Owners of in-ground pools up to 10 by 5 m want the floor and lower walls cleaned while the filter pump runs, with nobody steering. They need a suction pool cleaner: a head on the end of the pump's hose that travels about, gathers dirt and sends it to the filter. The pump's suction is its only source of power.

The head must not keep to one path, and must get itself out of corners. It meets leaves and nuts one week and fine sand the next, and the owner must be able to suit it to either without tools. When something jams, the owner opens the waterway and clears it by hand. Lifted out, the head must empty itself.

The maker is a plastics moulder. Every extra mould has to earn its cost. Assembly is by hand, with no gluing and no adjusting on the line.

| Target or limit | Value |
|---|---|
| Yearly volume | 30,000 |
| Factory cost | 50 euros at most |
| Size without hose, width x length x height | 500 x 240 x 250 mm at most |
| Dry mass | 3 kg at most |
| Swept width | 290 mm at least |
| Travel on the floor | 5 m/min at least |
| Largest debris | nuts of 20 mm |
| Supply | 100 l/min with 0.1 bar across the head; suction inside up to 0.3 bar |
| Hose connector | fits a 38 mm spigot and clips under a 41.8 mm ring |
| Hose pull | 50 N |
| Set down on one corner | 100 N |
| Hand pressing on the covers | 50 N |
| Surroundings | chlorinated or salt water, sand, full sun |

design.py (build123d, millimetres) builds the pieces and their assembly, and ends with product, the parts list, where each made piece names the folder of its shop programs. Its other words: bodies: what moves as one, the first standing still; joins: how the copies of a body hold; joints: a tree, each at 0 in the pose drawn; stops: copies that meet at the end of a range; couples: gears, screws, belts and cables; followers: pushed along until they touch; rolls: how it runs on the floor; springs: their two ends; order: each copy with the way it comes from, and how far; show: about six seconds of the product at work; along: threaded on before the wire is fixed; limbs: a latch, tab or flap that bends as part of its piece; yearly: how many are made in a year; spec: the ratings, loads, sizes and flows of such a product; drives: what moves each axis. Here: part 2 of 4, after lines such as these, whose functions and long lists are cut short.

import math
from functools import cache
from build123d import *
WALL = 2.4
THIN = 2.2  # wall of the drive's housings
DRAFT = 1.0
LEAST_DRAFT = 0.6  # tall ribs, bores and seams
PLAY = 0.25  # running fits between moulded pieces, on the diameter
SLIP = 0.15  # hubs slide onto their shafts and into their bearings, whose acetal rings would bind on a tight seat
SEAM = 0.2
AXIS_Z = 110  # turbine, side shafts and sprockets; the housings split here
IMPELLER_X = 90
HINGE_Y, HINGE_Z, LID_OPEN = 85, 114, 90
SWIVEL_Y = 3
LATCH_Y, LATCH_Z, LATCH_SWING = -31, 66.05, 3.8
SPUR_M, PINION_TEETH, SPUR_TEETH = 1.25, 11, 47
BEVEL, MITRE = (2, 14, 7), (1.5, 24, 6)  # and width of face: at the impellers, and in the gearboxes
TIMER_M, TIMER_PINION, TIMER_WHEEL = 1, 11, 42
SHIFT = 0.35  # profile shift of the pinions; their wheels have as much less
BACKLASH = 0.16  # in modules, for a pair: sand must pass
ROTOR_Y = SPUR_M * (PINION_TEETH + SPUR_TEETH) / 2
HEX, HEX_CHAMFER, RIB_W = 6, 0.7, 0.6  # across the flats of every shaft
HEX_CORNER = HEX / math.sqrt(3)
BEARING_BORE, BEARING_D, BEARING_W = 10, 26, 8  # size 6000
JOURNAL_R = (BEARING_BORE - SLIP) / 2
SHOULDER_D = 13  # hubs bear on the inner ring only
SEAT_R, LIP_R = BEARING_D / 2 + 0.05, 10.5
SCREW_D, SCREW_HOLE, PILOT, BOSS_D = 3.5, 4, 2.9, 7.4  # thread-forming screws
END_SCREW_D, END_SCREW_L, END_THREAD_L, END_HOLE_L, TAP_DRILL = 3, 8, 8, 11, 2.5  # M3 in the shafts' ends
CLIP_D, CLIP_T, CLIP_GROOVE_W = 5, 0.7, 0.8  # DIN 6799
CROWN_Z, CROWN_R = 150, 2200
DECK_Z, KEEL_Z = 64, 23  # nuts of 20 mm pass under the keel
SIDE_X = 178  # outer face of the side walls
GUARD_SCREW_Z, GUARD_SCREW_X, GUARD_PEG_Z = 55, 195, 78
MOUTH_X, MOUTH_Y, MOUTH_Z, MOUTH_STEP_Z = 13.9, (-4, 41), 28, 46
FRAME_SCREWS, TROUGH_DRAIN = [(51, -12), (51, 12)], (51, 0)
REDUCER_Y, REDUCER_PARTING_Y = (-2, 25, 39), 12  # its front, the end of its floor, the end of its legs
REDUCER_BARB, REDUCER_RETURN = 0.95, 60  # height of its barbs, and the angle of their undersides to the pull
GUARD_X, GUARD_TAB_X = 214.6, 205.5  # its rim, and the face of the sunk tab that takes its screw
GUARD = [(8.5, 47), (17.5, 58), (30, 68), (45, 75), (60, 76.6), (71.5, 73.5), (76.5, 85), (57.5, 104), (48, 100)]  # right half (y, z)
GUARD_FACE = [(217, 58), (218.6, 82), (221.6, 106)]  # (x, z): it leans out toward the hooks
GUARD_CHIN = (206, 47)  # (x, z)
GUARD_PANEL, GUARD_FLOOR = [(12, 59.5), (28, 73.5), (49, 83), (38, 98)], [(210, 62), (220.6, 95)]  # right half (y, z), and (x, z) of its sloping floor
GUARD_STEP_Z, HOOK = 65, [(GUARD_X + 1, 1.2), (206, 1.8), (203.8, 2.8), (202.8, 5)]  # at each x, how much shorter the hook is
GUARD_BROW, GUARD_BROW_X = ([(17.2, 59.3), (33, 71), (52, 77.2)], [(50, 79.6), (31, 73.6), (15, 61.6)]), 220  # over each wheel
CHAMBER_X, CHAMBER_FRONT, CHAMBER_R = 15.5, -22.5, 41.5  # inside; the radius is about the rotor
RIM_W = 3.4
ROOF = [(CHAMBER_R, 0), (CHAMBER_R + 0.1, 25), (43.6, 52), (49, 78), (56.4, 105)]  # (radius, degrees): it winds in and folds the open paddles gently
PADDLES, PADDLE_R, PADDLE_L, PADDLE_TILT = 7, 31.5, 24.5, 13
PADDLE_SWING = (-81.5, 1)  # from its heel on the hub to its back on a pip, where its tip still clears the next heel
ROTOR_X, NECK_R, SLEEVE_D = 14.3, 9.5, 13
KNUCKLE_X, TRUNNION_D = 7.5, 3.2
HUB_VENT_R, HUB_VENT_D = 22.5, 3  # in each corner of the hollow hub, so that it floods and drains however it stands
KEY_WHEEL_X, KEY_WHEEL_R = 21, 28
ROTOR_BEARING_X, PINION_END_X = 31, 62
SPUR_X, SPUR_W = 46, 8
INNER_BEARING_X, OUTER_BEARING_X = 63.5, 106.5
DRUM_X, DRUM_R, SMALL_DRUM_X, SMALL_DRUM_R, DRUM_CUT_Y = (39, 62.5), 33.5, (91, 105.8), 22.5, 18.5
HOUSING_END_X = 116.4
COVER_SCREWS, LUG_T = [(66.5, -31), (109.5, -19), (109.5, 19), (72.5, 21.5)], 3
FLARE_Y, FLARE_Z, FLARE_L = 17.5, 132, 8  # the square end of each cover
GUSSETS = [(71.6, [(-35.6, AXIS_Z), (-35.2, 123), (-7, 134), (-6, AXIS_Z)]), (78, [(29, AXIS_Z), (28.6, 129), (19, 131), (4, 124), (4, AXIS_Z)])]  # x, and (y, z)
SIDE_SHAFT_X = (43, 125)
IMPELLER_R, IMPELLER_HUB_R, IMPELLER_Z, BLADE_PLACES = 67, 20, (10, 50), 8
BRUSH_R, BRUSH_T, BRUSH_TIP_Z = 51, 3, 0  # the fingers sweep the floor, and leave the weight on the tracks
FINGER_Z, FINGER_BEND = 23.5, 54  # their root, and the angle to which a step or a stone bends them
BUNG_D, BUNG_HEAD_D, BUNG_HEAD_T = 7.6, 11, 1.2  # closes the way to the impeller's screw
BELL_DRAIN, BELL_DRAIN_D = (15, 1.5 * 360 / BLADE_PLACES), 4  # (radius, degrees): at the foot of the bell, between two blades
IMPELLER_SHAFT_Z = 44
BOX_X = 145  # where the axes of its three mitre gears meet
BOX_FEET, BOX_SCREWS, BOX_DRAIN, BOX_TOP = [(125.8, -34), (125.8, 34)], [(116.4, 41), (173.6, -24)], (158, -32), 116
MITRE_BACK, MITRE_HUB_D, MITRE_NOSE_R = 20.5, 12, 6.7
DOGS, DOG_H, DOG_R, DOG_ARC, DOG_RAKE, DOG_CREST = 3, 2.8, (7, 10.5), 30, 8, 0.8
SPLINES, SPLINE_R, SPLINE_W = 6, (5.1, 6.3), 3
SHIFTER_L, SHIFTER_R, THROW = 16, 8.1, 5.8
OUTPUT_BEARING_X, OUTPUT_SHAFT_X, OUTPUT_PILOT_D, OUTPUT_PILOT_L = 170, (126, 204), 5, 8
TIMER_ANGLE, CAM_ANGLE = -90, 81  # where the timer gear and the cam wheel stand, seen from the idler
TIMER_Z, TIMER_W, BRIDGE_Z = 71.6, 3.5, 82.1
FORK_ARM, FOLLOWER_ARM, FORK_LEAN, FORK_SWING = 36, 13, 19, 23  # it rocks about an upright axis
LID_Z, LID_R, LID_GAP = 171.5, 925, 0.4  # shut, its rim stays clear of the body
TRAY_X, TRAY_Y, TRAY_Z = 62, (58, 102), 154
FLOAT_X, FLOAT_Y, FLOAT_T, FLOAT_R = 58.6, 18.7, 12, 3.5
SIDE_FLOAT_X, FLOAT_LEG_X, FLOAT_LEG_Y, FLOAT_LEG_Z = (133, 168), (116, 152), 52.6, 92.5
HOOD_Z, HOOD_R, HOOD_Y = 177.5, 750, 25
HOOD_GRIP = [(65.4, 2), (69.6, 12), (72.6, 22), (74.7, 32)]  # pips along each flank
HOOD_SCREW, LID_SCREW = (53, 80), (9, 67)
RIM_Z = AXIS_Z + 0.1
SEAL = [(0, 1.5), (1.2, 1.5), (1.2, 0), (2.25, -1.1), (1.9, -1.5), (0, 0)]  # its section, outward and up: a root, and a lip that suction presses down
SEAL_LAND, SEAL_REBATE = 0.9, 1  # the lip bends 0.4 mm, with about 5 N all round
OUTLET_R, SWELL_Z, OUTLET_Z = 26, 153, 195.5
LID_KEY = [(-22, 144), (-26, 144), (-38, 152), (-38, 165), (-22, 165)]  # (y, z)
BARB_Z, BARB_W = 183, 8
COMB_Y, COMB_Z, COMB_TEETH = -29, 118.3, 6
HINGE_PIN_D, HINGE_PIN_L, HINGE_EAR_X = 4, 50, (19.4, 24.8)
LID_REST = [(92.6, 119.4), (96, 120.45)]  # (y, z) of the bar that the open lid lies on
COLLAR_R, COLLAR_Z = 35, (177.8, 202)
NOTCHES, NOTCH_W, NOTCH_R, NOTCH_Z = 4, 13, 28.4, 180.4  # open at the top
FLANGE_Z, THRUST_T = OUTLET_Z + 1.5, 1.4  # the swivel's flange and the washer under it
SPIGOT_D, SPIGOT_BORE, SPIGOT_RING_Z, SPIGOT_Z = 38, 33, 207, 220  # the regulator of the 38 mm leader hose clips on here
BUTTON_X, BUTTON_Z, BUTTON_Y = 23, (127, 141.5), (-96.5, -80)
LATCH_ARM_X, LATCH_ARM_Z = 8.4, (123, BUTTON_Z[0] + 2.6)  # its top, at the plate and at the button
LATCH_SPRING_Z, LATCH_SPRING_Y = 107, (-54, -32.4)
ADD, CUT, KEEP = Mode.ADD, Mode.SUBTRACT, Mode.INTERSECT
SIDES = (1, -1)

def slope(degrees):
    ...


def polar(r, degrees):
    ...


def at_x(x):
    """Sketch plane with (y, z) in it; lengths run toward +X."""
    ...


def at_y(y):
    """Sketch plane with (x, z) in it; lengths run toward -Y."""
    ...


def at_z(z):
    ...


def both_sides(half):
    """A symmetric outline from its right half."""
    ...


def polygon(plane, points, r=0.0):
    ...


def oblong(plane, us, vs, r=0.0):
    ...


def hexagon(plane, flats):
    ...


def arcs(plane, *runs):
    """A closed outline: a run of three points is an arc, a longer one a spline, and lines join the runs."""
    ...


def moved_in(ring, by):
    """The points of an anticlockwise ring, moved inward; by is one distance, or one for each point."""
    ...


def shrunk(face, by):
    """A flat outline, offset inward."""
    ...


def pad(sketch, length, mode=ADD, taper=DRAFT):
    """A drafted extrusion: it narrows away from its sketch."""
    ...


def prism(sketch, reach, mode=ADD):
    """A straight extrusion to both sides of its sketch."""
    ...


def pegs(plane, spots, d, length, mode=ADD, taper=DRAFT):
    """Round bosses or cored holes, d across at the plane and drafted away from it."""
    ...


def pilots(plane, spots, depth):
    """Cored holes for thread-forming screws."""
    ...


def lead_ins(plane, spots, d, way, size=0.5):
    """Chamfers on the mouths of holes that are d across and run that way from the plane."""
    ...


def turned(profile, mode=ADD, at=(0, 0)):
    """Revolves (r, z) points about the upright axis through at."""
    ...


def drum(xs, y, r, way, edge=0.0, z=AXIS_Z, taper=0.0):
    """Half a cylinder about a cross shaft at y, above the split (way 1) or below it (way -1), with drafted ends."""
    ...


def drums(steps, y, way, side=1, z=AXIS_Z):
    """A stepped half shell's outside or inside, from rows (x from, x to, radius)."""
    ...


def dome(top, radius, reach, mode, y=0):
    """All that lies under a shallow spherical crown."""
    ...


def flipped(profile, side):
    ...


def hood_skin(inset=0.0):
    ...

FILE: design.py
def make_hood():
    """Covers the float and makes the carrying handle."""
    spots = [(side * HOOD_SCREW[0], HOOD_SCREW[1]) for side in SIDES]
    with BuildPart() as part:
        add(hood_skin())
        pegs(at_z(166), [(side * x, y) for x, y in HOOD_GRIP for side in SIDES], 5, 4.6, taper=10)
        add(hood_skin(THIN), mode=CUT)
        dome(LID_Z + 0.05, LID_R, 170, CUT)
        pegs(at_z(172.3), spots, BOSS_D + 0.3, TRAY_Z + WALL - 172.3)
        pilots(at_z(TRAY_Z + WALL), spots, 14.5)
        for x in (-25, 25):
            with BuildPart(mode=Mode.PRIVATE) as rib:
                pad(oblong(at_z(HOOD_Z), (x - 0.9, x + 0.9), (66, 94)), TRAY_Z + WALL + FLOAT_T - HOOD_Z)
                dome(HOOD_Z - THIN / 2, HOOD_R, 110, KEEP, HOOD_Y)
            add(rib.part)
        pegs(at_z(170), [(0, SWIVEL_Y)], 2 * OUTLET_R + 3, 10, CUT, 0)
        # The lid's screws go in through these holes, which then vent the tray
        pegs(at_z(170), [(side * LID_SCREW[0], LID_SCREW[1]) for side in SIDES], BOSS_D, 10, CUT, 0)
    return part.part


def float_outline():
    """Notched for the lid's screws in front and for the hood's bosses at each end."""
    screws, boss = LID_SCREW[1] + 4.5 - sum(TRAY_Y) / 2, HOOD_SCREW[0] - BOSS_D / 2 - 0.3
    return both_sides([(14, screws), (14, -FLOAT_Y), (FLOAT_X, -FLOAT_Y), (FLOAT_X, -6.2), (boss, -6.2), (boss, 6.2), (FLOAT_X, 6.2), (FLOAT_X, FLOAT_Y)])


def make_float():
    """Closed-cell foam in the lid's tray, under the hood's ribs."""
    with BuildPart() as part:
        extrude(polygon(at_z(0), float_outline(), FLOAT_R), FLOAT_T)
    return part.part


def make_side_float():
    """Polypropylene bead foam, steam-moulded, which fills the shoulder and sits astride the gearbox."""

    def section(x, lean, flank, crest):
        seat, hood = BOX_TOP + 0.1 + lean, AXIS_Z + 22.6 + lean
        half = [(7.5 + lean, hood), (18.5 + lean, hood - 8), (22.6 + lean, seat), (flank - 5, seat), (flank, 132), (crest, 145)]
        return polygon(at_x(x), both_sides(half), 3)

    def leg(way, x, lean, toe):
        return polygon(at_x(x), flipped([(FLOAT_LEG_Y + lean, FLOAT_LEG_Z + lean), (toe, FLOAT_LEG_Z + lean), (toe + 6.5, 121), (FLOAT_LEG_Y + lean, 121)], way), 3)

    with BuildPart() as part:
        loft([section(SIDE_FLOAT_X[0], 0, 81, 58), section(SIDE_FLOAT_X[1], 0.7, 68, 44)], ruled=True)
        for way in SIDES:
            loft([leg(way, SIDE_FLOAT_X[0], 0, 70), leg(way, FLOAT_LEG_X[1], 0.4, 59.5)], ruled=True)
            corner = [(FLOAT_LEG_Y, FLOAT_LEG_Z), (70, FLOAT_LEG_Z), (80.4, 131.6), (59, 143.6), (FLOAT_LEG_Y, 143.6)]
            pad(polygon(at_x(SIDE_FLOAT_X[0]), flipped(corner, way), 3), FLOAT_LEG_X[0] - SIDE_FLOAT_X[0])
        dome(CROWN_Z - 0.25 - WALL, CROWN_R, 210, KEEP)
    return part.part


def guard_skin(inset):
    """A bowed plate with bevelled edges."""
    face = [(x - inset, z) for x, z in GUARD_FACE]
    with BuildPart() as part:
        loft([polygon(at_x(x), moved_in(both_sides(GUARD), 1.15 * inset + bevel), 2) for x, bevel in ((GUARD_X, 0), (222, 2.6))], ruled=True)
        prism(arcs(at_y(0), face, [(200, face[-1][1]), (200, face[0][1])]), 90, KEEP)
    return part.part


def guard_panel(grow=0.0):
    """The sunk panel, which deepens toward the screw."""
    floor = [(x - 1.05 * grow, z) for x, z in GUARD_FLOOR]
    with BuildPart() as part:
        loft([polygon(at_x(x), moved_in(both_sides(GUARD_PANEL), lean - grow), 3) for x, lean in ((206, 2.6), (223, -0.6))], ruled=True)
        prism(polygon(at_y(0), [*floor, (225, floor[1][1]), (225, floor[0][1])]), 60, KEEP)
    return part.part


def guard_pocket(wall):
    """The cup that sinks the screw between the wheels, or with a wall its inside."""
    outline = both_sides([*GUARD[:2], (GUARD[1][0], GUARD_STEP_Z + THIN)])
    with BuildPart() as part:
        pad(shrunk(polygon(at_x(GUARD_X + 2 + 3 * wall), outline, 3), wall + 0.1), GUARD_TAB_X - THIN - GUARD_X - 2 - 2 * wall, taper=LEAST_DRAFT)
    return part.part


def guard_chin(past=0.0):
    """What is taken off the cup, below the plate."""
    (x0, z0), (x1, z1) = GUARD_CHIN, GUARD_FACE[0]
    with BuildPart() as part:
        prism(polygon(at_y(0), [(x0 - past, z0 - 30), (x0 - past, z0), (x1 - past, z1 + 0.5), (240, z1 + 2), (240, z0 - 30)]), 100)
    return part.part


def hook(way, x, short):
    """The section at x of the blade that reaches over the belt, shortened at both ends."""
    low, high = (Vector(point) for point in GUARD[6:8])
    along, thin = (high - low).normalized(), (GUARD_X + 1 - x) * slope(DRAFT)
    inward = Vector(-along.Y, along.X)
    corners = [end + along * step + inward * depth for end, step, depth in ((low, short, 0.4 + thin), (high, -short, 0.4 + thin), (high, -short, 2.5 - thin), (low, short, 2.5 - thin))]
    return polygon(at_x(x), [(way * corner.X, corner.Y) for corner in corners])


def make_guard():
    """Keeps the track on its wheels; its hooks reach over the belt."""
    seat, hollow = SIDE_X + SEAM + THIN, guard_skin(THIN)
    with BuildPart() as part:
        add(guard_skin(0))
        add(hollow, mode=CUT)
        with BuildPart(mode=Mode.PRIVATE) as back:
            add(guard_panel(THIN))
            prism(arcs(at_y(0), [(x - THIN / 2, z) for x, z in GUARD_FACE], [(200, 106), (200, 58)]), 90, KEEP)
        add([back.part, guard_pocket(0)])
        for way in SIDES:
            loft([hook(way, *step) for step in HOOK], ruled=True)
            pad(arcs(at_x(GUARD_X + 1.5), *(flipped(run, way) for run in GUARD_BROW)), GUARD_BROW_X - GUARD_X - 1.5, taper=4)
        # Socket over the chassis' post, and a peg that clocks the guard in the side frame
        pegs(at_x(GUARD_TAB_X - 1), [(0, GUARD_SCREW_Z)], 12.6, seat - GUARD_TAB_X + 1, taper=LEAST_DRAFT)
        pegs(at_x(GUARD_X + 2), [(0, GUARD_PEG_Z)], 10.4, SIDE_X - GUARD_X - 2, taper=LEAST_DRAFT)
        for room in (guard_panel(), guard_pocket(THIN), guard_chin()):
            add(room, mode=CUT)
        pegs(at_x(seat), [(0, GUARD_SCREW_Z)], 8.5, GUARD_SCREW_X - seat, CUT, LEAST_DRAFT)
        pegs(at_x(GUARD_TAB_X), [(0, GUARD_SCREW_Z)], 8, GUARD_SCREW_X + WALL - GUARD_TAB_X, CUT, LEAST_DRAFT)
        pegs(at_x(GUARD_SCREW_X), [(0, GUARD_SCREW_Z)], SCREW_HOLE, WALL, CUT, 0)
        pegs(at_x(SIDE_X), [(0, GUARD_PEG_Z)], 6.8, GUARD_X - 2.6 - SIDE_X, CUT, LEAST_DRAFT)
    return part.part


# ---------------------------------------------------------------- turbine housing

ROTOR_SHELL = [(17, 32, LIP_R + THIN), (ROTOR_BEARING_X - 3, ROTOR_BEARING_X + BEARING_W + 2.6, SEAT_R + THIN), (40, 68, LIP_R + THIN)]
ROTOR_ROOM = [(12, 21, NECK_R + 0.4), (19.5, 65.7, LIP_R), (ROTOR_BEARING_X - 0.3, ROTOR_BEARING_X + BEARING_W + 0.3, SEAT_R)]
KEY_SHELL, KEY_ROOM = [(17, 28.6, KEY_WHEEL_R + 1.3 + THIN)], [(19.1, 26.4, KEY_WHEEL_R + 1.3)]  # side A only
SHAFT_SHELL = [(60, 78, 16.3), (103, HOUSING_END_X, SEAT_R + THIN)]
SHAFT_ROOM = [(55, HOUSING_END_X + 1, LIP_R), (INNER_BEARING_X - 0.3, INNER_BEARING_X + BEARING_W + 0.3, SEAT_R), (OUTER_BEARING_X - 0.25, OUTER_BEARING_X + BEARING_W + 0.2, SEAT_R)]
BEVEL_SEAT = IMPELLER_X - INNER_BEARING_X - BEARING_W  # from a bevel's apex to its bearing
BEVEL_BACK = BEVEL_SEAT - THIN
SHIELD_X, SHIELD_ANGLE = (43.8, 68), 50
WING_Y, WING_Z = (21.2, 49), 124  # the box over each pinion
WING_END = [(WING_Y[0], RIM_Z), (WING_Y[1] + 0.1, RIM_Z), (WING_Y[1] - 0.1, 121), (41, 128.5), (23, 136.4), (WING_Y[0] + 0.3, 136)]  # (y, z)
WING_FLANGE = [(17, 48), (36.5, 48), (36.5, 57), (22, 70.5), (17, 70.5)]
BEVEL_BOX_X, BEVEL_ROOM_R = (71, 108.1), 16


def lower_chamber(grow):
    """The water's way from the mouth to the split, or with grow its outside."""
    r, front, foot = CHAMBER_R + grow, CHAMBER_FRONT - grow, MOUTH_Z + WALL - (not grow)
    rear = MOUTH_Y[1] + 0.8 + grow
    end = -math.degrees(math.acos((rear - ROTOR_Y) / r))
    floor = [(ROTOR_Y + u, AXIS_Z + v) for u, v in (polar(r, a) for a in (0, end / 2, end))]
    throat = [(rear - 0.6, foot)], [(MOUTH_Y[0] - grow + 0.2, foot)], [(MOUTH_Y[0] - grow - 0.2, 68 - grow / 5)], [(front + 0.4, 88 - grow / 5)], [(front, AXIS_Z)]
    half = CHAMBER_X + min(grow, 3)
    with BuildPart() as part:
        prism(arcs(at_x(0), floor, *throat), 25)
        lean = (AXIS_Z - foot) * slope(LEAST_DRAFT)
        side = [(half - lean, foot), (half, AXIS_Z)]
        if not grow:  # a ledge for the inlet reducer's barbs
            side[:1] = [(MOUTH_X, foot), (MOUTH_X + 0.18, MOUTH_STEP_Z), (half - (AXIS_Z - MOUTH_STEP_Z) * slope(LEAST_DRAFT), MOUTH_STEP_Z)]
        prism(polygon(at_y(0), both_sides(side)), 100, KEEP)
    return part.part


def spur_trough(side, inset):
    levels = [(AXIS_Z, DRUM_R), (90 + inset / 4, DRUM_R - 0.3), (DECK_Z + inset, 20 + inset / 2.5)]
    with BuildPart() as part:
        lean = [inset + (AXIS_Z - z) * slope(LEAST_DRAFT) for z, _ in levels]
        loft([oblong(at_z(z), (side * (DRUM_X[0] + k), side * (DRUM_X[1] - k)), (inset - y, y - inset), 4 - inset) for (z, y), k in zip(levels, lean)], ruled=True)
    return part.part


def hinge_bracket():
    """A shelf on two cheeks behind the chamber, with the ears of the lid's hinge and the bar that stops it."""
    (inner, outer), (front, rear) = HINGE_EAR_X, (y for y, _ in LID_REST)
    nose = [(HINGE_Y + u, HINGE_Z + v) for u, v in (polar(5.4, a) for a in (90, 130, 170))]
    with BuildPart() as part:
        pad(polygon(at_z(AXIS_Z), both_sides([(inner, front - 0.2), (inner, 70), (outer, 70), (outer, rear + 0.2)])), 12)
        prism(arcs(at_x(0), nose, [(74, AXIS_Z), (100, AXIS_Z)], [(100, LID_REST[1][1])], LID_REST[::-1]), 30, KEEP)
        extrude(polygon(at_z(AXIS_Z), both_sides([(17, 79.5), (17, 70), (outer, 70), (outer, rear + 0.2)])), -3)
        for side in SIDES:
            with BuildPart(mode=Mode.PRIVATE) as cheek:
                pad(oblong(at_z(AXIS_Z), (side * 17.6, side * 21.8), (68.5, rear)), -21)
                prism(polygon(at_x(0), [(60, AXIS_Z), (rear - 2, AXIS_Z), (77, 91), (60, 91)]), 30, KEEP)
            add(cheek.part)
    return part.part


def seal_rebates():
    """The seals' lips land where the rim steps down, in front of the rotor and behind it."""
    land = RIM_W + 0.4
    with BuildPart() as part:
        for ys in ((CHAMBER_FRONT - land, ROTOR_Y - 13.6), (ROTOR_Y + 13.6, ROTOR_Y + CHAMBER_R + land)):
            extrude(oblong(at_z(AXIS_Z), (-CHAMBER_X - land, CHAMBER_X + land), ys), -SEAL_REBATE)
    return part.part


def make_drive_frame():
    """Lower turbine chamber with its throat, and the troughs and bearing seats of the whole cross drive."""
    bevel_floor = AXIS_Z - BEVEL_SEAT - 0.3
    with BuildPart() as part:
        add([lower_chamber(RIM_W), *drums(KEY_SHELL, ROTOR_Y, -1)])
        add(hinge_bracket())
        for side in SIDES:
            add([spur_trough(side, 0), *drums(ROTOR_SHELL, ROTOR_Y, -1, side), *drums(SHAFT_SHELL, 0, -1, side)])
            # Bevel box on two feet, with the tower for the impeller's bearings
            box = [side * x for x in BEVEL_BOX_X]
            pad(oblong(at_z(AXIS_Z), box, (-SMALL_DRUM_R, SMALL_DRUM_R), 2.5), bevel_floor - THIN - AXIS_Z, taper=LEAST_DRAFT)
            for way in SIDES:
                pad(oblong(at_z(bevel_floor - 1), (box[0] + 3 * side, box[1] - 3 * side), (way * 19.6, way * 22)), DECK_Z + 1 - bevel_floor, taper=LEAST_DRAFT)
            turned([(0, DECK_Z), (14.9, DECK_Z), (15.3, DECK_Z + 0.5), (15.6, bevel_floor + 1.5), (0, bevel_floor + 1.5)], at=(side * IMPELLER_X, 0))
            # Bosses for the gear cover
            extrude(polygon(at_z(AXIS_Z), flipped([(60, -33), (68, -34), (77, -21), (77, 22), (70, 20), (60, 14)], side)), -WALL)
            pegs(at_z(AXIS_Z), flipped(COVER_SCREWS, side), 8.8, -14)
            pad(oblong(at_z(AXIS_Z), (side * 59, side * 64.6), (-33.1, -27.4)), -13.5)
            # Web that ties the chamber to the trough, against the pull of hose and lid
            pad(oblong(at_z(AXIS_Z), (side * 15, side * (DRUM_X[0] + 2.5)), (-11.5, -8.5)), DECK_Z + 2 - AXIS_Z, taper=LEAST_DRAFT)
            # Cheeks that trap the latch's axle, with the ledge that it rests against
            pad(oblong(at_z(AXIS_Z), (side * 14.8, side * 17.8), (LATCH_Y - 5, CHAMBER_FRONT - 1)), DECK_Z + 0.3 - AXIS_Z, taper=LEAST_DRAFT)
            pad(polygon(at_x(side * 15.4), [(-24, 88), (-24, DECK_Z + 0.3), (-6, DECK_Z + 0.3), (-6, 68)]), side * 1.9, taper=0)
            pad(oblong(at_z(AXIS_Z), (side * 12.8, side * 15.5), (LATCH_Y + 1.4, CHAMBER_FRONT - 1)), -8)
        prism(arcs(at_x(0), [(LATCH_Y + 2.12, LATCH_Z), (LATCH_Y, LATCH_Z + 2.12), (LATCH_Y - 2.12, LATCH_Z)], [(LATCH_Y - 2.3, 60), (LATCH_Y + 2.3, 60)]), 20, CUT)
        add([lower_chamber(0), *drums(KEY_ROOM, ROTOR_Y, -1)], mode=CUT)
        add(seal_rebates(), mode=CUT)
        for side in SIDES:
            add([spur_trough(side, THIN), *drums(ROTOR_ROOM, ROTOR_Y, -1, side), *drums(SHAFT_ROOM, 0, -1, side)], mode=CUT)
            near, far, wide = BEVEL_BOX_X[0] + THIN, BEVEL_BOX_X[1] - THIN, SMALL_DRUM_R - THIN
            half = [(near, BEVEL_ROOM_R), (near + 2, BEVEL_ROOM_R), (near + 6, wide), (far, wide)]
            pad(polygon(at_z(AXIS_Z), flipped([*half, *((x, -y) for x, y in half[::-1])], side)), bevel_floor - AXIS_Z, CUT, LEAST_DRAFT)
            add(drums([(far - 1, OUTER_BEARING_X + 1, SEAT_R)], 0, -1, side), mode=CUT)
            upper, lower = AXIS_Z - BEVEL_SEAT - BEARING_W, DECK_Z + BEARING_W + 0.05
            bore = [(0, DECK_Z), (SEAT_R + 0.4, DECK_Z), (SEAT_R + 0.08, DECK_Z + 0.5), (SEAT_R, lower), (11.5, lower), (11.7, upper), (SEAT_R, upper), (SEAT_R + 0.09, bevel_floor), (0, bevel_floor)]
            turned(bore, CUT, (side * IMPELLER_X, 0))
            pilots(at_z(AXIS_Z), flipped(COVER_SCREWS, side), -11.5)
            pegs(at_z(DECK_Z + 1), flipped(FRAME_SCREWS, side), BOSS_D, 13)
            pilots(at_z(DECK_Z), flipped(FRAME_SCREWS, side), 12.5)
            pegs(at_z(DECK_Z), flipped([TROUGH_DRAIN], side), SCREW_HOLE, THIN, CUT, 0)
        pegs(at_x(-30), [(HINGE_Y, HINGE_Z)], HINGE_PIN_D, 60, CUT, 0)
        for side in SIDES:
            lead_ins(at_x(side * HINGE_EAR_X[1]), [(HINGE_Y, HINGE_Z)], HINGE_PIN_D, -side, 0.6)
    return part.part


def spur_room(side):
    return drum((side * (DRUM_X[0] + THIN), side * (DRUM_X[1] - THIN)), 0, DRUM_R - THIN, 1, 1.8)


def pinion_gap(side):
    """Where the large drum is open behind."""
    with BuildPart() as part:
        prism(polygon(at_x(side * 50), [(DRUM_CUT_Y + 0.6, AXIS_Z), (DRUM_CUT_Y - 1.5, 145), (40, 145), (40, AXIS_Z)]), 15)
    return part.part


def make_gear_cover_a():
    """Right-hand: holds the side shaft's bearings down, and is open behind for the rotor's pinion."""
    with BuildPart() as part:
        add([drum(DRUM_X, 0, DRUM_R, 1, 4), drum(SMALL_DRUM_X, 0, SMALL_DRUM_R, 1, 2), *drums([(60, 72, 16.3), (BEVEL_BOX_X[0], 93, BEVEL_ROOM_R + THIN), SHAFT_SHELL[1]], 0, 1)])
        extrude(polygon(at_z(AXIS_Z), [(60, -33), (64, -36), (73.5, -36), (77, -SMALL_DRUM_R), (93, -SMALL_DRUM_R), (93, SMALL_DRUM_R), (76, SMALL_DRUM_R), (70, 18), (60, 14)]), THIN)
        extrude(oblong(at_z(AXIS_Z), (104, 110), (-20, 20)), LUG_T)
        pegs(at_z(AXIS_Z), COVER_SCREWS, 8.8, LUG_T, taper=0)
        # Gussets, the flared end that keeps grit from the gearbox's hub, and scallops for the screws
        with BuildPart(mode=Mode.PRIVATE) as flare:
            steps = ((FLARE_L, 7.5, 9), (4.2, 4.6, 6), (2.2, 0, 1.5), (0, 0, 1.5))
            loft([polygon(at_x(HOUSING_END_X - back), both_sides([(FLARE_Y - 0.6 * less, AXIS_Z - 12), (FLARE_Y - 0.6 * less - 0.5, FLARE_Z - less)]), r) for back, less, r in steps], ruled=True)
            pad(oblong(at_z(AXIS_Z), (100, HOUSING_END_X), (-20, 20)), 25, KEEP, LEAST_DRAFT)
        add(flare.part)
        pegs(at_z(AXIS_Z + LUG_T), COVER_SCREWS[1:3], 8.4, 20, CUT, -DRAFT)
        for x, gusset in GUSSETS:
            with BuildPart(mode=Mode.PRIVATE) as rib:
                prism(polygon(at_x(x), gusset), 3)
                fillet([edge for edge in rib.edges().filter_by(Axis.X) if edge.center().Z > 120 and abs(edge.center().Y) > 15], 4)
                pad(oblong(at_z(AXIS_Z), (x - 1.2, x + 1.2), (-40, 40)), 26, KEEP, LEAST_DRAFT)
            add(rib.part)
        inside = [(BEVEL_BOX_X[0] + THIN, 94, BEVEL_ROOM_R), (SMALL_DRUM_X[0] + THIN, SMALL_DRUM_X[1] - 1.6, SMALL_DRUM_R - THIN), *SHAFT_ROOM]
        add([spur_room(1), *drums(inside, 0, 1)], mode=CUT)
        add(pinion_gap(1), mode=CUT)
        pegs(at_z(AXIS_Z), COVER_SCREWS, SCREW_HOLE, LUG_T, CUT, 0)
    return part.part


def make_gear_cover_b():
    with BuildPart() as part:
        add(mirror(make_gear_cover_a(), Plane.YZ, mode=Mode.PRIVATE))
    return part.part


def upper_body(inside):
    """The upper chamber without its outlet: its front corners round off toward the roof."""
    if inside:
        levels, walls = [(RIM_Z - 0.1, CHAMBER_X, CHAMBER_FRONT, 0.8), (122, 15.35, -22.3, 1), (152, 15, -21.7, 11), (170, 14.8, -21.5, 11.2)], [0] * len(ROOF)
    else:
        levels, walls = [(RIM_Z, CHAMBER_X + RIM_W, CHAMBER_FRONT - RIM_W, 2.5), (122, 18.5, -25.2, 3), (156, 17.6, -24.4, 13), (170, 17.4, -24.2, 13.2)], [RIM_W, 3, 2.6, 2.6, 2.6]

    def section(z, half, front, r):
        corner = [(half - r + u, front + r + v) for u, v in (polar(r, a) for a in (-90, -45, 0))]
        return arcs(at_z(z), flipped(corner[::-1], -1), corner, [(half, 90), (-half, 90)])

    roof = [(ROTOR_Y + u, AXIS_Z + v) for u, v in (polar(r + wall, a) for (r, a), wall in zip(ROOF, walls))]
    eaves = AXIS_Z + CHAMBER_R + walls[-1]
    with BuildPart() as part:
        loft([section(*level) for level in levels], ruled=True)
        prism(arcs(at_x(0), roof, [(SWIVEL_Y + 12, roof[-1][1])], [(SWIVEL_Y + 10, eaves), (-40, eaves)], [(-40, AXIS_Z)]), 30, KEEP)
    return part.part

def outlet(inside):
    """The round neck, which grows out of the chamber's sides; outside, it steps in where the collar sits."""
    if inside:
        (low, a, b), neck = (125, 15, 23.1), [(23.4, SWELL_Z), (23.9, OUTLET_Z)]
    else:
        (low, a, b), neck = (123, 17.6, 27.6), [(OUTLET_R + 1.3, SWELL_Z), (OUTLET_R + 1, COLLAR_Z[0]), (OUTLET_R + 0.18, COLLAR_Z[0]), (OUTLET_R, OUTLET_Z)]
    with BuildPart() as part:
        for z, radii in ((low, (a, b)), (SWELL_Z, (neck[0][0],) * 2)):
            with BuildSketch(at_z(z).shift_origin((0, SWIVEL_Y, z))):
                Ellipse(*radii)
        loft(ruled=True)
        turned([(0, SWELL_Z), *neck, (0, OUTLET_Z)], at=(0, SWIVEL_Y))
    return part.part


def seal_run(way):
    """The rim seal in front of the rotor (way -1) or behind it (way 1)."""
    x, start, end = CHAMBER_X + SEAL_LAND, ROTOR_Y + way * 14, (ROTOR_Y + CHAMBER_R if way > 0 else CHAMBER_FRONT) + way * SEAL_LAND
    with BuildPart() as part:
        with BuildLine(at_z(RIM_Z)) as run:
            FilletPolyline((x, start), (x, end), (-x, end), (-x, start), radius=0.5)
        sweep(polygon(at_y(start), [(x + u, RIM_Z + v) for u, v in SEAL]), run.wire())
    return part.part


def make_front_seal():
    return seal_run(-1)


def make_rear_seal():
    return seal_run(1)


def wing(side):
    """A box over the bearing's outer side and the pinion. Its front flares up to continue the gear cover's drum, between two end walls."""
    (x0, x1), (y0, y1) = SHIELD_X, WING_Y
    rim = [[(u, AXIS_Z + v) for u, v in (polar(r, a) for a in angles)] for r, angles in ((DRUM_R, (14, 30, SHIELD_ANGLE)), (DRUM_R - THIN - 0.2, (SHIELD_ANGLE - 3.5, 30, 14)))]
    with BuildPart() as part:
        prism(arcs(at_x(0), *rim), 70)
        prism(arcs(at_x(0), [(y0 + 4, RIM_Z), (y1, RIM_Z)], [(y1 - 0.15, WING_Z - 4), (y1 - 1.3, WING_Z - 1.2), (y1 - 4, WING_Z)], [(y0 + 4, WING_Z)]), 70)
        for x in (x0 - THIN - 0.8, x1 - THIN - 0.3):
            with BuildPart(mode=Mode.PRIVATE) as wall:
                prism(polygon(at_x(0), WING_END), 70)
                pad(oblong(at_z(RIM_Z), (side * x, side * (x + THIN + 1.5)), (0, 60)), 30, KEEP, LEAST_DRAFT)
            add(wall.part)
        pad(oblong(at_z(RIM_Z), (side * (x0 - THIN - 0.4), side * x1), (0, 60)), 30, KEEP, LEAST_DRAFT)
        pad(oblong(at_z(RIM_Z), (side * x0, side * (x1 - THIN)), (y0 + 4.5, y1 - THIN), 2), WING_Z - THIN - RIM_Z, CUT, LEAST_DRAFT)
    return part.part


def wing_hollow(side, grow=0.0):
    """The room under a wing's flare, where the spur wheel turns."""
    return drum((side * SHIELD_X[0], side * (SHIELD_X[1] + 4)), 0, DRUM_R - THIN + grow, 1)


def comb_slots():
    """Open below and in front; the hook bears on the bar over them."""
    with BuildPart() as part:
        for k in range(COMB_TEETH - 1):
            x = 5.4 * (k + 1 - COMB_TEETH / 2)
            pad(oblong(at_z(RIM_Z), (x - 1.5, x + 1.5), (COMB_Y - 1, CHAMBER_FRONT - RIM_W - 0.1)), COMB_Z - WALL - RIM_Z)
    return part.part


def make_upper_chamber():
    """Carries the lid; shut, it traps the rotor's bearings. Drawn shut."""
    with BuildPart() as part:
        add([upper_body(False), outlet(False), drum(KEY_SHELL[0][:2], ROTOR_Y, KEY_SHELL[0][2] + 0.2, 1, z=RIM_Z, taper=DRAFT)])
        for side in SIDES:
            add([wing(side), *drums(ROTOR_SHELL[:2], ROTOR_Y, 1, side, RIM_Z)])
            pad(polygon(at_z(RIM_Z), flipped(WING_FLANGE, side), 1), WALL)
            pad(oblong(at_z(RIM_Z), (side * 16, side * 21.3), (20.3, 24)), SWELL_Z - RIM_Z, taper=LEAST_DRAFT)
            # A gusset from the neck down to the wing, and a flange along the rim's front
            with BuildPart(mode=Mode.PRIVATE) as gusset:
                pad(oblong(at_z(RIM_Z), (side * 16, side * 43), (21.1, 24)), 56, taper=LEAST_DRAFT)
                prism(polygon(at_y(22), flipped([(17, RIM_Z), (43, RIM_Z), (43, 135.8), (33, 135.8), (27, 163), (17, 165)], side)), 3, KEEP)
            add(gusset.part)
            pad(polygon(at_z(RIM_Z), flipped([(17, -24.5), (19.5, -24.5), (21.6, -21.5), (21.6, 1), (17, 1)], side)), 4.5)
            barb = [(OUTLET_R - 1, BARB_Z), (OUTLET_R + 0.95, BARB_Z), (OUTLET_R + 0.95, BARB_Z + 1), (OUTLET_R - 1, BARB_Z + 8)]
            with BuildPart(mode=Mode.PRIVATE) as catch:
                turned([(0, BARB_Z), *barb[1:], (0, BARB_Z + 8)], at=(0, SWIVEL_Y))
                extrude(oblong(at_x(0), (SWIVEL_Y - BARB_W / 2, SWIVEL_Y + BARB_W / 2), (BARB_Z - 1, OUTLET_Z)), side * 30, mode=KEEP)
            add(catch.part)
        # Comb for the latch, key for the lid's fork, hinge knuckle, bosses for the lid
        with BuildPart(mode=Mode.PRIVATE) as comb:
            pad(oblong(at_z(RIM_Z), (-18, 18), (COMB_Y, CHAMBER_FRONT - 1.5)), COMB_Z - RIM_Z)
            prism(polygon(at_y(COMB_Y), both_sides([(17, RIM_Z), (14.6, COMB_Z)])), 6, KEEP)
            add(comb_slots(), mode=CUT)
        add(comb.part)
        with BuildPart(mode=Mode.PRIVATE) as key:
            prism(polygon(at_x(0), LID_KEY), 3)
            pad(oblong(at_z(LID_KEY[0][1]), (-2.2, 2.2), (LID_KEY[2][0], 0)), 25, KEEP)
        add(key.part)
        knuckle = [(HINGE_Y, HINGE_Z - 3.6), (HINGE_Y + 3.6, HINGE_Z), (HINGE_Y, HINGE_Z + 3.6)]
        prism(arcs(at_x(0), knuckle, [(80, HINGE_Z + 3.6), (80, HINGE_Z - 3.6)]), HINGE_EAR_X[0] - 0.3)
        bosses = [(side * LID_SCREW[0], LID_SCREW[1]) for side in SIDES]
        pegs(at_z(136), bosses, BOSS_D + 0.5, TRAY_Z - 136)
        add([upper_body(True), outlet(True), *drums(KEY_ROOM, ROTOR_Y, 1, z=RIM_Z)], mode=CUT)
        for side in SIDES:
            add([*drums(ROTOR_ROOM, ROTOR_Y, 1, side, RIM_Z), wing_hollow(side)], mode=CUT)
        add([seal_run(way) for way in SIDES], mode=CUT)
        pilots(at_z(TRAY_Z), bosses, -11.3)
        pegs(at_x(-25), [(HINGE_Y, HINGE_Z)], HINGE_PIN_D + PLAY, 50, CUT, 0)
        for side in SIDES:
            lead_ins(at_x(side * (HINGE_EAR_X[0] - 0.3)), [(HINGE_Y, HINGE_Z)], HINGE_PIN_D + PLAY, -side, 0.4)
    return part.part


def make_latch():
    """A rocker: pressing the button down and out swings its hook off the comb. Two webs make it stiff."""
    front, rear, hook = LATCH_Y - 1.4, LATCH_Y + 1.4, COMB_Z + 0.25
    (y0, y1), (z0, z1) = BUTTON_Y, BUTTON_Z
    with BuildPart() as button:
        pad(oblong(at_y(y1), (-BUTTON_X, BUTTON_X), BUTTON_Z, 2), y1 - y0)
        prism(polygon(at_x(0), [(y1, z0), (y0, z0), (y0, 133.5), (y0 + 3, 137), (y0 + 13, z1), (y1, z1)]), 30, KEEP)
        pad(oblong(at_y(y0), (2.4 - BUTTON_X, BUTTON_X - 2.4), (136, 150), 1.5), y0 - y1 + 2.6, CUT)
        extrude(oblong(at_y(y0), (-BUTTON_X, BUTTON_X), (z0, z0 + 2)), -0.9, mode=CUT)
        pad(oblong(at_y(y1), (2.4 - BUTTON_X, BUTTON_X - 2.4), (z0 + 3.1, 133.9), 1), y1 - y0 - 2.6, CUT)

    def channel(y, top, foot, lean):
        return polygon(at_y(y), both_sides([(LATCH_ARM_X - lean, top), (LATCH_ARM_X - lean, foot), (5.7 + lean, foot), (5.7 + lean, top - 2.8)]))

    with BuildPart() as part:
        extrude(oblong(at_y(rear), (-14.4, 14.4), (LATCH_Z, LATCH_ARM_Z[0])), rear - front)
        pegs(at_x(-25), [(LATCH_Y, LATCH_Z)], 4, 50, taper=0)
        prism(polygon(at_x(0), [(rear, hook), (COMB_Y + 2.8, hook), (COMB_Y + 2.8, hook + 0.7), (rear, LATCH_ARM_Z[0])]), 12.4)
        loft([channel(front, LATCH_ARM_Z[0], LATCH_Z + 2.5, 0), channel(y1 - 5, LATCH_ARM_Z[1], z0 - 5, 0.6)], ruled=True)
        add(button.part)
        pegs(at_y(front), [(0, LATCH_SPRING_Z)], 4, 4, taper=5)
    return part.part


def make_inlet_reducer():
    """Clicks into the mouth to speed the flow for fine dirt; its legs fill the mouth's length. The barbs slope both ways, so a finger pulls it out at its notch."""
    (y0, y1, y2), x = REDUCER_Y, MOUTH_X - 0.2
    barb = [(x, MOUTH_STEP_Z), (x + REDUCER_BARB, MOUTH_STEP_Z + REDUCER_BARB / slope(REDUCER_RETURN)), (x + REDUCER_BARB, MOUTH_STEP_Z + 1.1), (x - 0.5, MOUTH_STEP_Z + 5)]
    leg = [(x + 2.6, MOUTH_Z - 2.2), (x + 2.6, MOUTH_Z), (x, MOUTH_Z), *barb, (x - 1.7, MOUTH_STEP_Z + 5), (x - 1.7, MOUTH_Z)]
    with BuildPart() as part:
        for end in (y0, y2):
            pad(polygon(at_y(REDUCER_PARTING_Y), both_sides(leg)), REDUCER_PARTING_Y - end, taper=LEAST_DRAFT)
        prism(polygon(at_z(MOUTH_Z), both_sides([(x - 1.5, y1), (x - 1.35, y2 + 1)])), 3, CUT)
        with Locations((0, y1 + 2, MOUTH_Z - 1)):
            Cylinder(11.5, 4, mode=CUT)
    return part.part


# ---------------------------------------------------------------- swivel


def make_swivel():
    """Turns in the outlet under the collar; the hose's connector clips under its fluted ring."""
    z, r, bore = FLANGE_Z, SPIGOT_D / 2, SPIGOT_BORE / 2
    outside = [(23.3, z - 11), (23.55, z), (25.6, z), (25.6, z + 2.3), (r + 1.9, z + 2.3), (r + 1.9, z + 4.5), (r, z + 5.5), (r, SPIGOT_RING_Z), (r + 1.9, SPIGOT_RING_Z + 0.2), (r + 1.7, SPIGOT_Z - 1), (r + 0.7, SPIGOT_Z)]
    inside = [(bore + 0.4, SPIGOT_Z), (bore + 0.2, z + 4), (21, z - 1), (21.3, z - 11)]
    with BuildPart() as part:
        turned([*outside, *inside])
        with Locations(*[Pos(*polar(r + 7.2, 45 * k + 22.5), SPIGOT_Z - 12) for k in range(8)]):
            Cone(5.2, 7.2, 12, align=(Align.CENTER, Align.CENTER, Align.MIN), mode=CUT)
    return part.part


def make_thrust_washer():
    with BuildPart() as part:
        turned([(23.8, 0), (25.8, 0), (25.8, THRUST_T), (23.8, THRUST_T)])
    return part.part


def collar_window(side, length):
    """Through the sleeve, for a barb."""
    with BuildPart() as part:
        pad(oblong(at_x(side * (OUTLET_R - 2)), (-BARB_W / 2 - 0.8, BARB_W / 2 + 0.8), (BARB_Z - 0.1, BARB_Z + 9.5), 1), side * length, taper=-DRAFT)
    return part.part


def make_collar():
    """Snaps over the outlet's two barbs and keeps the swivel captive. Of its four open notches, those at the sides have a window."""
    (z0, z1), sleeve = COLLAR_Z, OUTLET_R + 0.2
    hole, lip = SPIGOT_D / 2 + 2.15, FLANGE_Z + 2.6
    outside = [(hole, lip), (hole, z1), (28, z1), (COLLAR_R - 0.4, z1 - 6.5), (COLLAR_R, z0), (COLLAR_R - 2, z0), (COLLAR_R - 2.5, z1 - 7.5), (28.8, z1 - 4)]
    with BuildPart() as lining:
        turned([(27.5, z0), (COLLAR_R - 1, z0), (COLLAR_R - 1.4, z1 - 7), (27.5, z1 - 1.5)])
        pad(oblong(at_z(z0), (20, 40), (-NOTCH_W / 2 - 1.8, NOTCH_W / 2 + 1.8)), z1 - z0, KEEP, -DRAFT)
    with BuildPart() as notch:
        loft([oblong(at_z(z), (NOTCH_R - lean, 40), (-NOTCH_W / 2 - lean, NOTCH_W / 2 + lean)) for z, lean in ((NOTCH_Z, 0), (z1 + 1, 0.35))], ruled=True)
    with BuildPart() as part:
        turned([*outside, (28.3, z0), (sleeve + 0.5, z0), (sleeve + 0.15, z0 + 0.6), (sleeve - 0.07, lip)])
        for k in range(NOTCHES):
            add(lining.part.rotate(Axis.Z, 360 * k / NOTCHES))
            add(notch.part.rotate(Axis.Z, 360 * k / NOTCHES), mode=CUT)
        add([collar_window(side, 6) for side in SIDES], mode=CUT)
    return part.part


# ---------------------------------------------------------------- gear teeth


def flank(module, teeth, shift=0.0, thin=0.0):
    """One flank of a 20 degree involute tooth as (radius, degrees off its middle): root, foot, middle, tip."""
    pitch = module * teeth / 2
    base = pitch * math.cos(math.radians(20))
    root, tip = pitch - module * (1.25 - shift) - thin, pitch + module * (1 + shift) - thin
    thickness = module * (math.pi / 2 + 2 * shift * slope(20) - BACKLASH / 2) - 2 * thin

    def off(r):
        roll = [math.acos(min(base / radius, 1)) for radius in (pitch, r)]
        return math.degrees(thickness / (2 * pitch) + math.tan(roll[0]) - roll[0] - math.tan(roll[1]) + roll[1])

    foot = max(base - thin, root + 0.25 * module)
    return [(root, off(foot) * (1 + foot / root) / 2), *((r, off(r)) for r in (foot, (foot + tip) / 2, tip))]


def toothed(plane, teeth, points):
    """A wheel's outline from one flank; a tooth points along X."""
    runs = []
    for k in range(teeth):
        rising, falling = ([polar(r, 360 * k / teeth + way * a) for r, a in points] for way in (-1, 1))
        runs += [rising[:1], rising[1:], falling[:0:-1], falling[:1]]
    return arcs(plane, *runs)


def spur_teeth(module, teeth, shift, z, width):
    extrude(toothed(at_z(z), teeth, flank(module, teeth, shift)), width)


def bevel_toe(gear):
    """From a mitre gear's apex to its small end."""
    module, teeth, face = gear
    return round(module * teeth / 2 - face / math.sqrt(2), 1)


def bevel_teeth(gear, back, hub):
    """A mitre gear's toothed cone, with its apex at the origin and its back at z = back, where it is cored out round its hub."""
    module, teeth, _ = gear
    pitch, half, toe = module * teeth / 2, math.sqrt(0.5), bevel_toe(gear)
    rays = [(r * half / (2 * pitch - r * half), a / half) for r, a in flank(module, teeth / half)]
    loft([toothed(at_z(z), teeth, [(z * spread, a) for spread, a in rays]) for z in (toe, back)], ruled=True)
    rim, root, floor = pitch + 0.9 * module * half, rays[0][0], back - 3.5
    turned([(0, 0), (rim - 0.3, 0), (rim, back), (0, back)], KEEP)
    turned([(hub, back), (root * back - 2.5, back), (root * floor - 2.5, floor), (hub + 0.1, floor)], CUT)


def hex_bore(mouth, end):
    """A hexagon socket with draft toward its mouth; a straight rib on every other flat keeps the fit."""
    with BuildPart(mode=Mode.PRIVATE) as pin:
        pad(hexagon(at_z(end), HEX + SLIP), mouth - end, taper=-LEAST_DRAFT)
        with BuildSketch(at_z(end)):
            with PolarLocations((HEX + SLIP) / 2, 3, 90):
                Rectangle(1, RIB_W, align=(Align.MIN, Align.CENTER))
        extrude(amount=math.copysign(min(abs(mouth - end) - 0.5, 20), mouth - end), mode=CUT)
    add(pin.part, mode=CUT)


def journal(z):
    """The end of a hub's profile: a bearing's seat, from its shoulder at z."""
    return [(JOURNAL_R, z), (JOURNAL_R, z + BEARING_W - 0.4), (JOURNAL_R - 0.4, z + BEARING_W), (0, z + BEARING_W)]


def dogs(z, way, phase, inner):
    """Clutch dogs on the face at z. They are a third as wide as the room that they find, and their round crests let go cleanly."""

    def section(x):
        half, rake = x * slope(DOG_ARC / 2), DOG_H / 2 * slope(DOG_RAKE)
        with BuildSketch(at_x(x)) as sketch:
            add(polygon(Plane.XY, both_sides([(half + rake, z), (half - rake, z + way * DOG_H)])))
            fillet([v for v in sketch.vertices() if abs(v.Y - z) > 1], DOG_CREST)
        return sketch.sketch

    with BuildPart(mode=Mode.PRIVATE) as dog:
        loft([section(x) for x in (inner - 1, DOG_R[1] + 1)], ruled=True)
        turned([(inner, z - 4), (DOG_R[1], z - 4), (DOG_R[1], z + 4), (inner, z + 4)], KEEP)
    add([dog.part.rotate(Axis.Z, phase + 360 * k / DOGS) for k in range(DOGS)])


def splines(z, grow):
    with BuildSketch(at_z(z)) as sketch:
        Circle(SPLINE_R[0] + grow)
        with PolarLocations(0, SPLINES, 180 / SPLINES):
            Rectangle(SPLINE_R[1] + grow, SPLINE_W + 2 * grow, align=(Align.MIN, Align.CENTER))
    return sketch.sketch


# ---------------------------------------------------------------- rotor


def make_rotor_half():
    """Two of these, face to face, trap the paddles' trunnions. Z runs outward from the middle of the chamber."""
    plate, ears = ROTOR_X - WALL, [polar(PADDLE_R, 360 * k / PADDLES) for k in range(PADDLES)]

    def heptagon(z, r):
        return polygon(at_z(z), [polar(r, 360 * k / PADDLES) for k in range(PADDLES)])

    with BuildPart() as part:
        pad(heptagon(plate, PADDLE_R - 3), -plate)
        pad(heptagon(0, PADDLE_R - 5.5), plate, CUT)
        extrude(heptagon(plate, PADDLE_R), WALL)
        pegs(at_z(plate), ears, 8, WALL, taper=0)
        middle, half_side = polar(PADDLE_R, 180 / PADDLES)
        pips = [polar(middle, 360 * (k + 0.5) / PADDLES) for k in range(PADDLES)]
        pegs(at_z(plate), pips, 2 * polar(half_side, PADDLE_TILT - PADDLE_SWING[1])[1], WALL, taper=0)
        pegs(at_z(plate), ears, 8, KNUCKLE_X + 0.3 - plate)
        pegs(at_z(KNUCKLE_X), ears, TRUNNION_D + PLAY, 5.3, CUT, 0)
        pegs(at_z(ROTOR_X), [polar(HUB_VENT_R, 360 * k / PADDLES) for k in range(PADDLES)], HUB_VENT_D, -WALL, CUT)
        sleeve = SLEEVE_D / 2
        turned([(0, ROTOR_X), (NECK_R, ROTOR_X), (NECK_R - 0.1, KEY_WHEEL_X), (sleeve + 0.14, KEY_WHEEL_X), (sleeve, ROTOR_BEARING_X), (0, ROTOR_BEARING_X)])
        turned([(0, plate), (7.2, plate), (7, KEY_WHEEL_X - WALL), (3.8, KEY_WHEEL_X - WALL), (3.7, ROTOR_BEARING_X - 8), (2.7, ROTOR_BEARING_X - 7), (0, ROTOR_BEARING_X - 7)], CUT)
        hex_bore(ROTOR_BEARING_X - 8, ROTOR_BEARING_X)
    return part.part


def make_paddle():
    """Swings out in the flow until its heel meets the hub, and folds where the chamber is narrow. Its hinge is the Y axis."""
    t, dish = 2.6, (14.5, 0)
    with BuildPart() as part:
        extrude(oblong(at_z(0), (4.6, PADDLE_L), (-ROTOR_X, ROTOR_X), 1), t)
        extrude(oblong(at_z(0), (-4.2, 5), (-KNUCKLE_X, KNUCKLE_X)), t)
        pegs(at_y(KNUCKLE_X), [(0, 0)], 2 * t - 0.4, 2 * KNUCKLE_X, taper=0)
        pegs(at_y(12.4), [(0, 0)], TRUNNION_D, 2 * 12.4, taper=0)
        for top, r, depth, mode in ((0, 9.2, 2.1, ADD), (t, 9.2, 2.5, CUT)):
            bowl = arcs(Plane((*dish, 0), (1, 0, 0), (0, -1, 0)), [(r, top), (r / 2, top - 0.76 * depth), (0, top - depth)], [(0, top)])
            revolve(bowl, Axis((*dish, 0), (0, 0, 1)), mode=mode)
    return part.part


def make_key_wheel():
    """Lets the rotor go in one way round only: it fits the pocket on side A. It lies between the rotor's neck and bearing."""
    bore, length = (SLEEVE_D + SLIP) / 2, ROTOR_BEARING_X - KEY_WHEEL_X - 0.05
    with BuildPart() as part:
        turned([(bore + 0.14, 0), (KEY_WHEEL_R, 0), (KEY_WHEEL_R, 3), (KEY_WHEEL_R - 0.6, 3.6), (KEY_WHEEL_R - 2, 3.6), (KEY_WHEEL_R - 2.4, WALL), (9.3, WALL), (9.1, length), (bore, length)])
    return part.part


def make_pinion():
    """Its hub carries the rotor's bearing. Z runs outward from the bearing's inner face."""
    end = PINION_END_X - ROTOR_BEARING_X
    with BuildPart() as part:
        thin = (end - BEARING_W) * slope(LEAST_DRAFT)
        loft([toothed(at_z(z), PINION_TEETH, flank(SPUR_M, PINION_TEETH, SHIFT, t)) for z, t in ((BEARING_W, -0.03), (end, thin - 0.03))], ruled=True)
        turned([(0, 0), (JOURNAL_R - 0.4, 0), (JOURNAL_R, 0.4), (JOURNAL_R, BEARING_W), (0, BEARING_W)])
        hex_bore(0, end - 3)
        pegs(at_z(end - 3), [(0, 0)], END_SCREW_D + 0.4, 3, CUT, 0)
    return part.part


def hex_shaft(length, tapped):
    """Hexagon bar along Z with both ends chamfered, and an M3 hole in each end named."""
    end, core = HEX_CORNER - HEX_CHAMFER, TAP_DRILL / 2
    with BuildPart() as part:
        extrude(hexagon(at_z(0), HEX), length)
        turned([(0, 0), (end, 0), (end + 1, 1), (end + 1, length - 1), (end, length), (0, length)], KEEP)
        hole = [(0, 0), (END_SCREW_D / 2, 0), (END_SCREW_D / 2, END_THREAD_L), (core, END_THREAD_L), (core, END_HOLE_L), (0, END_HOLE_L + core * slope(20))]
        for upper in tapped:
            turned([(r, length - z if upper else z) for r, z in hole], CUT)
    return part.part


ROTOR_SHAFT_L = 2 * (PINION_END_X - 3.2)
SIDE_SHAFT_L = SIDE_SHAFT_X[1] - SIDE_SHAFT_X[0]
IMPELLER_SHAFT_L = AXIS_Z - bevel_toe(BEVEL) + 0.3 - IMPELLER_SHAFT_Z
OUTPUT_SHAFT_L = OUTPUT_SHAFT_X[1] - OUTPUT_SHAFT_X[0]
OUTPUT_CLIP_X = OUTPUT_BEARING_X - CLIP_GROOVE_W
SIDE_CLIP_X = (SPUR_X - 0.1 - CLIP_GROOVE_W, IMPELLER_X - bevel_toe(BEVEL) + 0.1)  # inner flanks


def make_rotor_shaft():
    return hex_shaft(ROTOR_SHAFT_L, (0, 1))


def clip_groove(z):
    turned([(CLIP_D / 2, z), (5, z), (5, z + CLIP_GROOVE_W), (CLIP_D / 2, z + CLIP_GROOVE_W)], CUT)


def make_side_shaft():
    """Two clips hold the spur wheel and the bevel gear against the inner bearing."""
    with BuildPart() as part:
        add(hex_shaft(SIDE_SHAFT_L, ()))
        for x in SIDE_CLIP_X:
            clip_groove(x - SIDE_SHAFT_X[0])
    return part.part


def make_impeller_shaft():
    return hex_shaft(IMPELLER_SHAFT_L, (0, 1))


def make_output_shaft():
    """Its pilot runs in the forward mitre gear; the shifter's splined hub sits on its flats."""
    pilot = OUTPUT_PILOT_D / 2
    with BuildPart() as part:
        add(hex_shaft(OUTPUT_SHAFT_L, (1,)))
        turned([(pilot - 0.4, 0), (pilot, 0.4), (pilot, OUTPUT_PILOT_L), (pilot + 1.2, OUTPUT_PILOT_L + 1.2), (5, OUTPUT_PILOT_L), (5, 0)], CUT)
        clip_groove(OUTPUT_CLIP_X - OUTPUT_SHAFT_X[0])
    return part.part


# ---------------------------------------------------------------- side shafts and impellers


def make_spur_wheel():
    """Z runs outward from its inner face; its hub ends at the inner bearing."""
    seat, rim, hub = INNER_BEARING_X - SPUR_X - 0.05, SPUR_M * SPUR_TEETH / 2 - 4.4, SHOULDER_D / 2
    with BuildPart() as part:
        spur_teeth(SPUR_M, SPUR_TEETH, -SHIFT, 0, SPUR_W)
        for z, way in ((0, 1), (SPUR_W, -1)):
            turned([(hub + 0.2, z), (rim, z), (rim - 0.3, z + way * 2.8), (hub + 0.3, z + way * 2.8)], CUT)
        turned([(0, SPUR_W), (hub + 0.2, SPUR_W), (hub, seat), (0, seat)])
        hex_bore(seat, 0)
    return part.part


def make_bevel_gear():
    """One sits on the impeller's shaft; another drives it from inboard, so that the impellers' front edges sweep toward the mouth.

    The apex is the origin. A jammed impeller stalls the turbine: 119 N and 32 MPa on a tooth, half of what acetal bears.
    """
    with BuildPart() as part:
        bevel_teeth(BEVEL, BEVEL_BACK, 6)
        turned([(0, BEVEL_BACK), (6, BEVEL_BACK), (5.9, BEVEL_SEAT), *journal(BEVEL_SEAT)])
        hex_bore(BEVEL_SEAT + BEARING_W, bevel_toe(BEVEL))
    return part.part


def make_impeller():
    """A bell with six blades and two sockets for the brushes; its stem runs in the lower bearing, and is screwed to its shaft from below."""
    (z0, z1), step = IMPELLER_Z, 360 / BLADE_PLACES
    side = Plane((0, 0, 0), (1, 0, 0), (0, -1, 0))

    def bell(inset):
        hub = IMPELLER_HUB_R - inset
        return [(0, z0 + inset), (hub - 6, z0 + inset)], [(hub - 6, z0 + inset), (hub - 1.9, z0 + 1.7 + inset), (hub, z0 + 5.6 + inset)], [(hub, z0 + 5.6 + inset), (hub + 4.5, 35 + inset / 3), (36 - inset / 1.5, z1 - THIN + inset)]

    with BuildPart() as blade:
        prism(arcs(side, [(15, z1 - 1), (15, z0 + 3)], [(30, z0 - 0.5), (46, z0 - 0.5)], [(46, z0 - 0.5), (61, z0 + 6), (IMPELLER_R - 0.8, z0 + 21)], [(IMPELLER_R - 0.4, z1 - 1)]), 2)
        pad(oblong(at_z(z1), (0, 80), (-1.35, 1.35)), -45, KEEP, LEAST_DRAFT)
    with BuildPart() as socket:
        pad(oblong(at_z(z1 - 1), (BRUSH_R - 15.8, BRUSH_R + 15.8), (-3.6, 3.6), 1), -16)
    with BuildPart() as part:
        revolve(arcs(side, *bell(0), [(IMPELLER_R, z1 - THIN), (IMPELLER_R, z1)], [(0, z1)]), Axis.Z)
        add([(socket if k % (BLADE_PLACES // 2) == 0 else blade).part.rotate(Axis.Z, k * step) for k in range(BLADE_PLACES)])
        revolve(arcs(side, *bell(THIN), [(0, z1)]), Axis.Z, mode=CUT)
        for way in SIDES:
            pad(oblong(at_z(z1 - 17), (way * (BRUSH_R - 14.1), way * (BRUSH_R + 14.1)), (-BRUSH_T / 2 - 0.2, BRUSH_T / 2 + 0.2)), 17 - THIN, CUT, LEAST_DRAFT)
            extrude(oblong(at_z(z1), (way * (BRUSH_R - 8.1), way * (BRUSH_R + 8.1)), (-BRUSH_T / 2 - 0.04, BRUSH_T / 2 + 0.04)), -THIN, mode=CUT)
        turned([(0, z0 + 1), (6.8, z0 + 1), (6.2, DECK_Z), *journal(DECK_Z)])
        seat, head = IMPELLER_SHAFT_Z - WALL, BUNG_HEAD_D / 2 + 0.15
        way_in = [(head, z0), (head, z0 + BUNG_HEAD_T), (BUNG_D / 2, z0 + BUNG_HEAD_T), (BUNG_D / 2, z0 + 6), (BUNG_D / 2 - 0.3, seat), (END_SCREW_D / 2 + 0.2, seat), (END_SCREW_D / 2 + 0.2, IMPELLER_SHAFT_Z)]
        turned([(0, z0), *way_in, (0, IMPELLER_SHAFT_Z)], CUT)
        hex_bore(DECK_Z + BEARING_W, IMPELLER_SHAFT_Z)
        pegs(at_z(z0), [polar(*BELL_DRAIN)], BELL_DRAIN_D, 3 * THIN, CUT, 0)
    return part.part


def make_bung():
    """Its shank and a soft ring grip in the impeller's hub."""
    r, t = BUNG_D / 2 + 0.04, BUNG_HEAD_T
    ring = [(r, t + 3.5), (r + 0.2, t + 3.9), (r - 0.4, t + 6.3)]
    with BuildPart() as part:
        turned([(0, 0), (BUNG_HEAD_D / 2, 0), (BUNG_HEAD_D / 2, t), (r, t), *ring, (2.1, t + 6.3), (1.9, t + 0.4), (0, t + 0.4)])
    return part.part


def make_brush():
    """Three soft fingers that splay outward and end on the floor. X runs outward.

    The barbed tongue clicks through the impeller's disc, and is pulled out by the wing.
    """
    top, tip, socket, plane = IMPELLER_Z[1], BRUSH_TIP_Z, 13.8, at_y(0)
    tongue = both_sides([(socket, 32.8), (socket, top - THIN), (8, top - THIN), (8, top + 0.15), (8.8, top + 0.15), (8.8, top + 1), (6.5, top + 4.5)])
    with BuildPart() as beads:
        for z in (tip + 1.8, tip + 6.2, tip + 10.6):
            prism(polygon(at_x(0), both_sides([(BRUSH_T / 2, z - 1.8), (3.2, z - 1.2), (3.2, z + 0.2), (BRUSH_T / 2, z + 1.8)])), 30)
        prism(oblong(at_x(0), (-2.4, 2.4), (24.5, 31.5), 1.5), 30)
        prism(oblong(at_x(0), (-BRUSH_T / 2, BRUSH_T / 2), (tip, top + 5)), 30)
    with BuildPart() as part:
        outer, inner = [(15.6, 32.8), (17.4, 18), (21.5, tip)], [(-19.5, tip), (-12, 12), (-9, 23.8)]
        prism(arcs(plane, outer, inner, [(-22, 24.5), (-25, 28), (-22, 31.5)], *([point] for point in tongue[::-1])), 4)
        add(beads.part, mode=KEEP)
        for slot in ([(0, FINGER_Z), (-1.6, 11), (-6.2, tip)], [(8, FINGER_Z), (8.4, 11), (7.6, tip)]):
            prism(arcs(plane, [(x + 0.6, z) for x, z in slot], [(x - 0.6, z) for x, z in slot[::-1]]), 4, CUT)
    return part.part


# ---------------------------------------------------------------- reversing gearbox

# The cam only winds the fork up to its dead centre. From there the jumper's spring throws it, and the shifter with it, into the
# other gear. Where a stalled track holds the dogs fast, the cam goes on and draws them out.


def seen_from(point, r, degrees):
    return tuple(a + b for a, b in zip(point, polar(r, degrees)))


MITRE_TOE = bevel_toe(MITRE)
MITRE_NOSE = MITRE_TOE - DOG_H
IDLER_AT = (BOX_X, 0)
TIMER_AT, CAM_AT = (seen_from(IDLER_AT, TIMER_M * (TIMER_PINION + TIMER_WHEEL) / 2, angle) for angle in (TIMER_ANGLE, CAM_ANGLE))
BRIDGE_TOP = BRIDGE_Z + WALL
TIMER_WHEEL_Z = AXIS_Z - MITRE_BACK - 0.4 - TIMER_W
SHIFTER_X = BOX_X - THROW / 2  # in forward gear
FORK_REACH, FORK_HALF_THROW = polar(FORK_ARM, FORK_SWING / 2)
FORK_AT = seen_from(IDLER_AT, FORK_REACH, 90 + FORK_LEAN)
FORK_TURN = FORK_LEAN - 90 - FORK_SWING / 2  # in forward gear
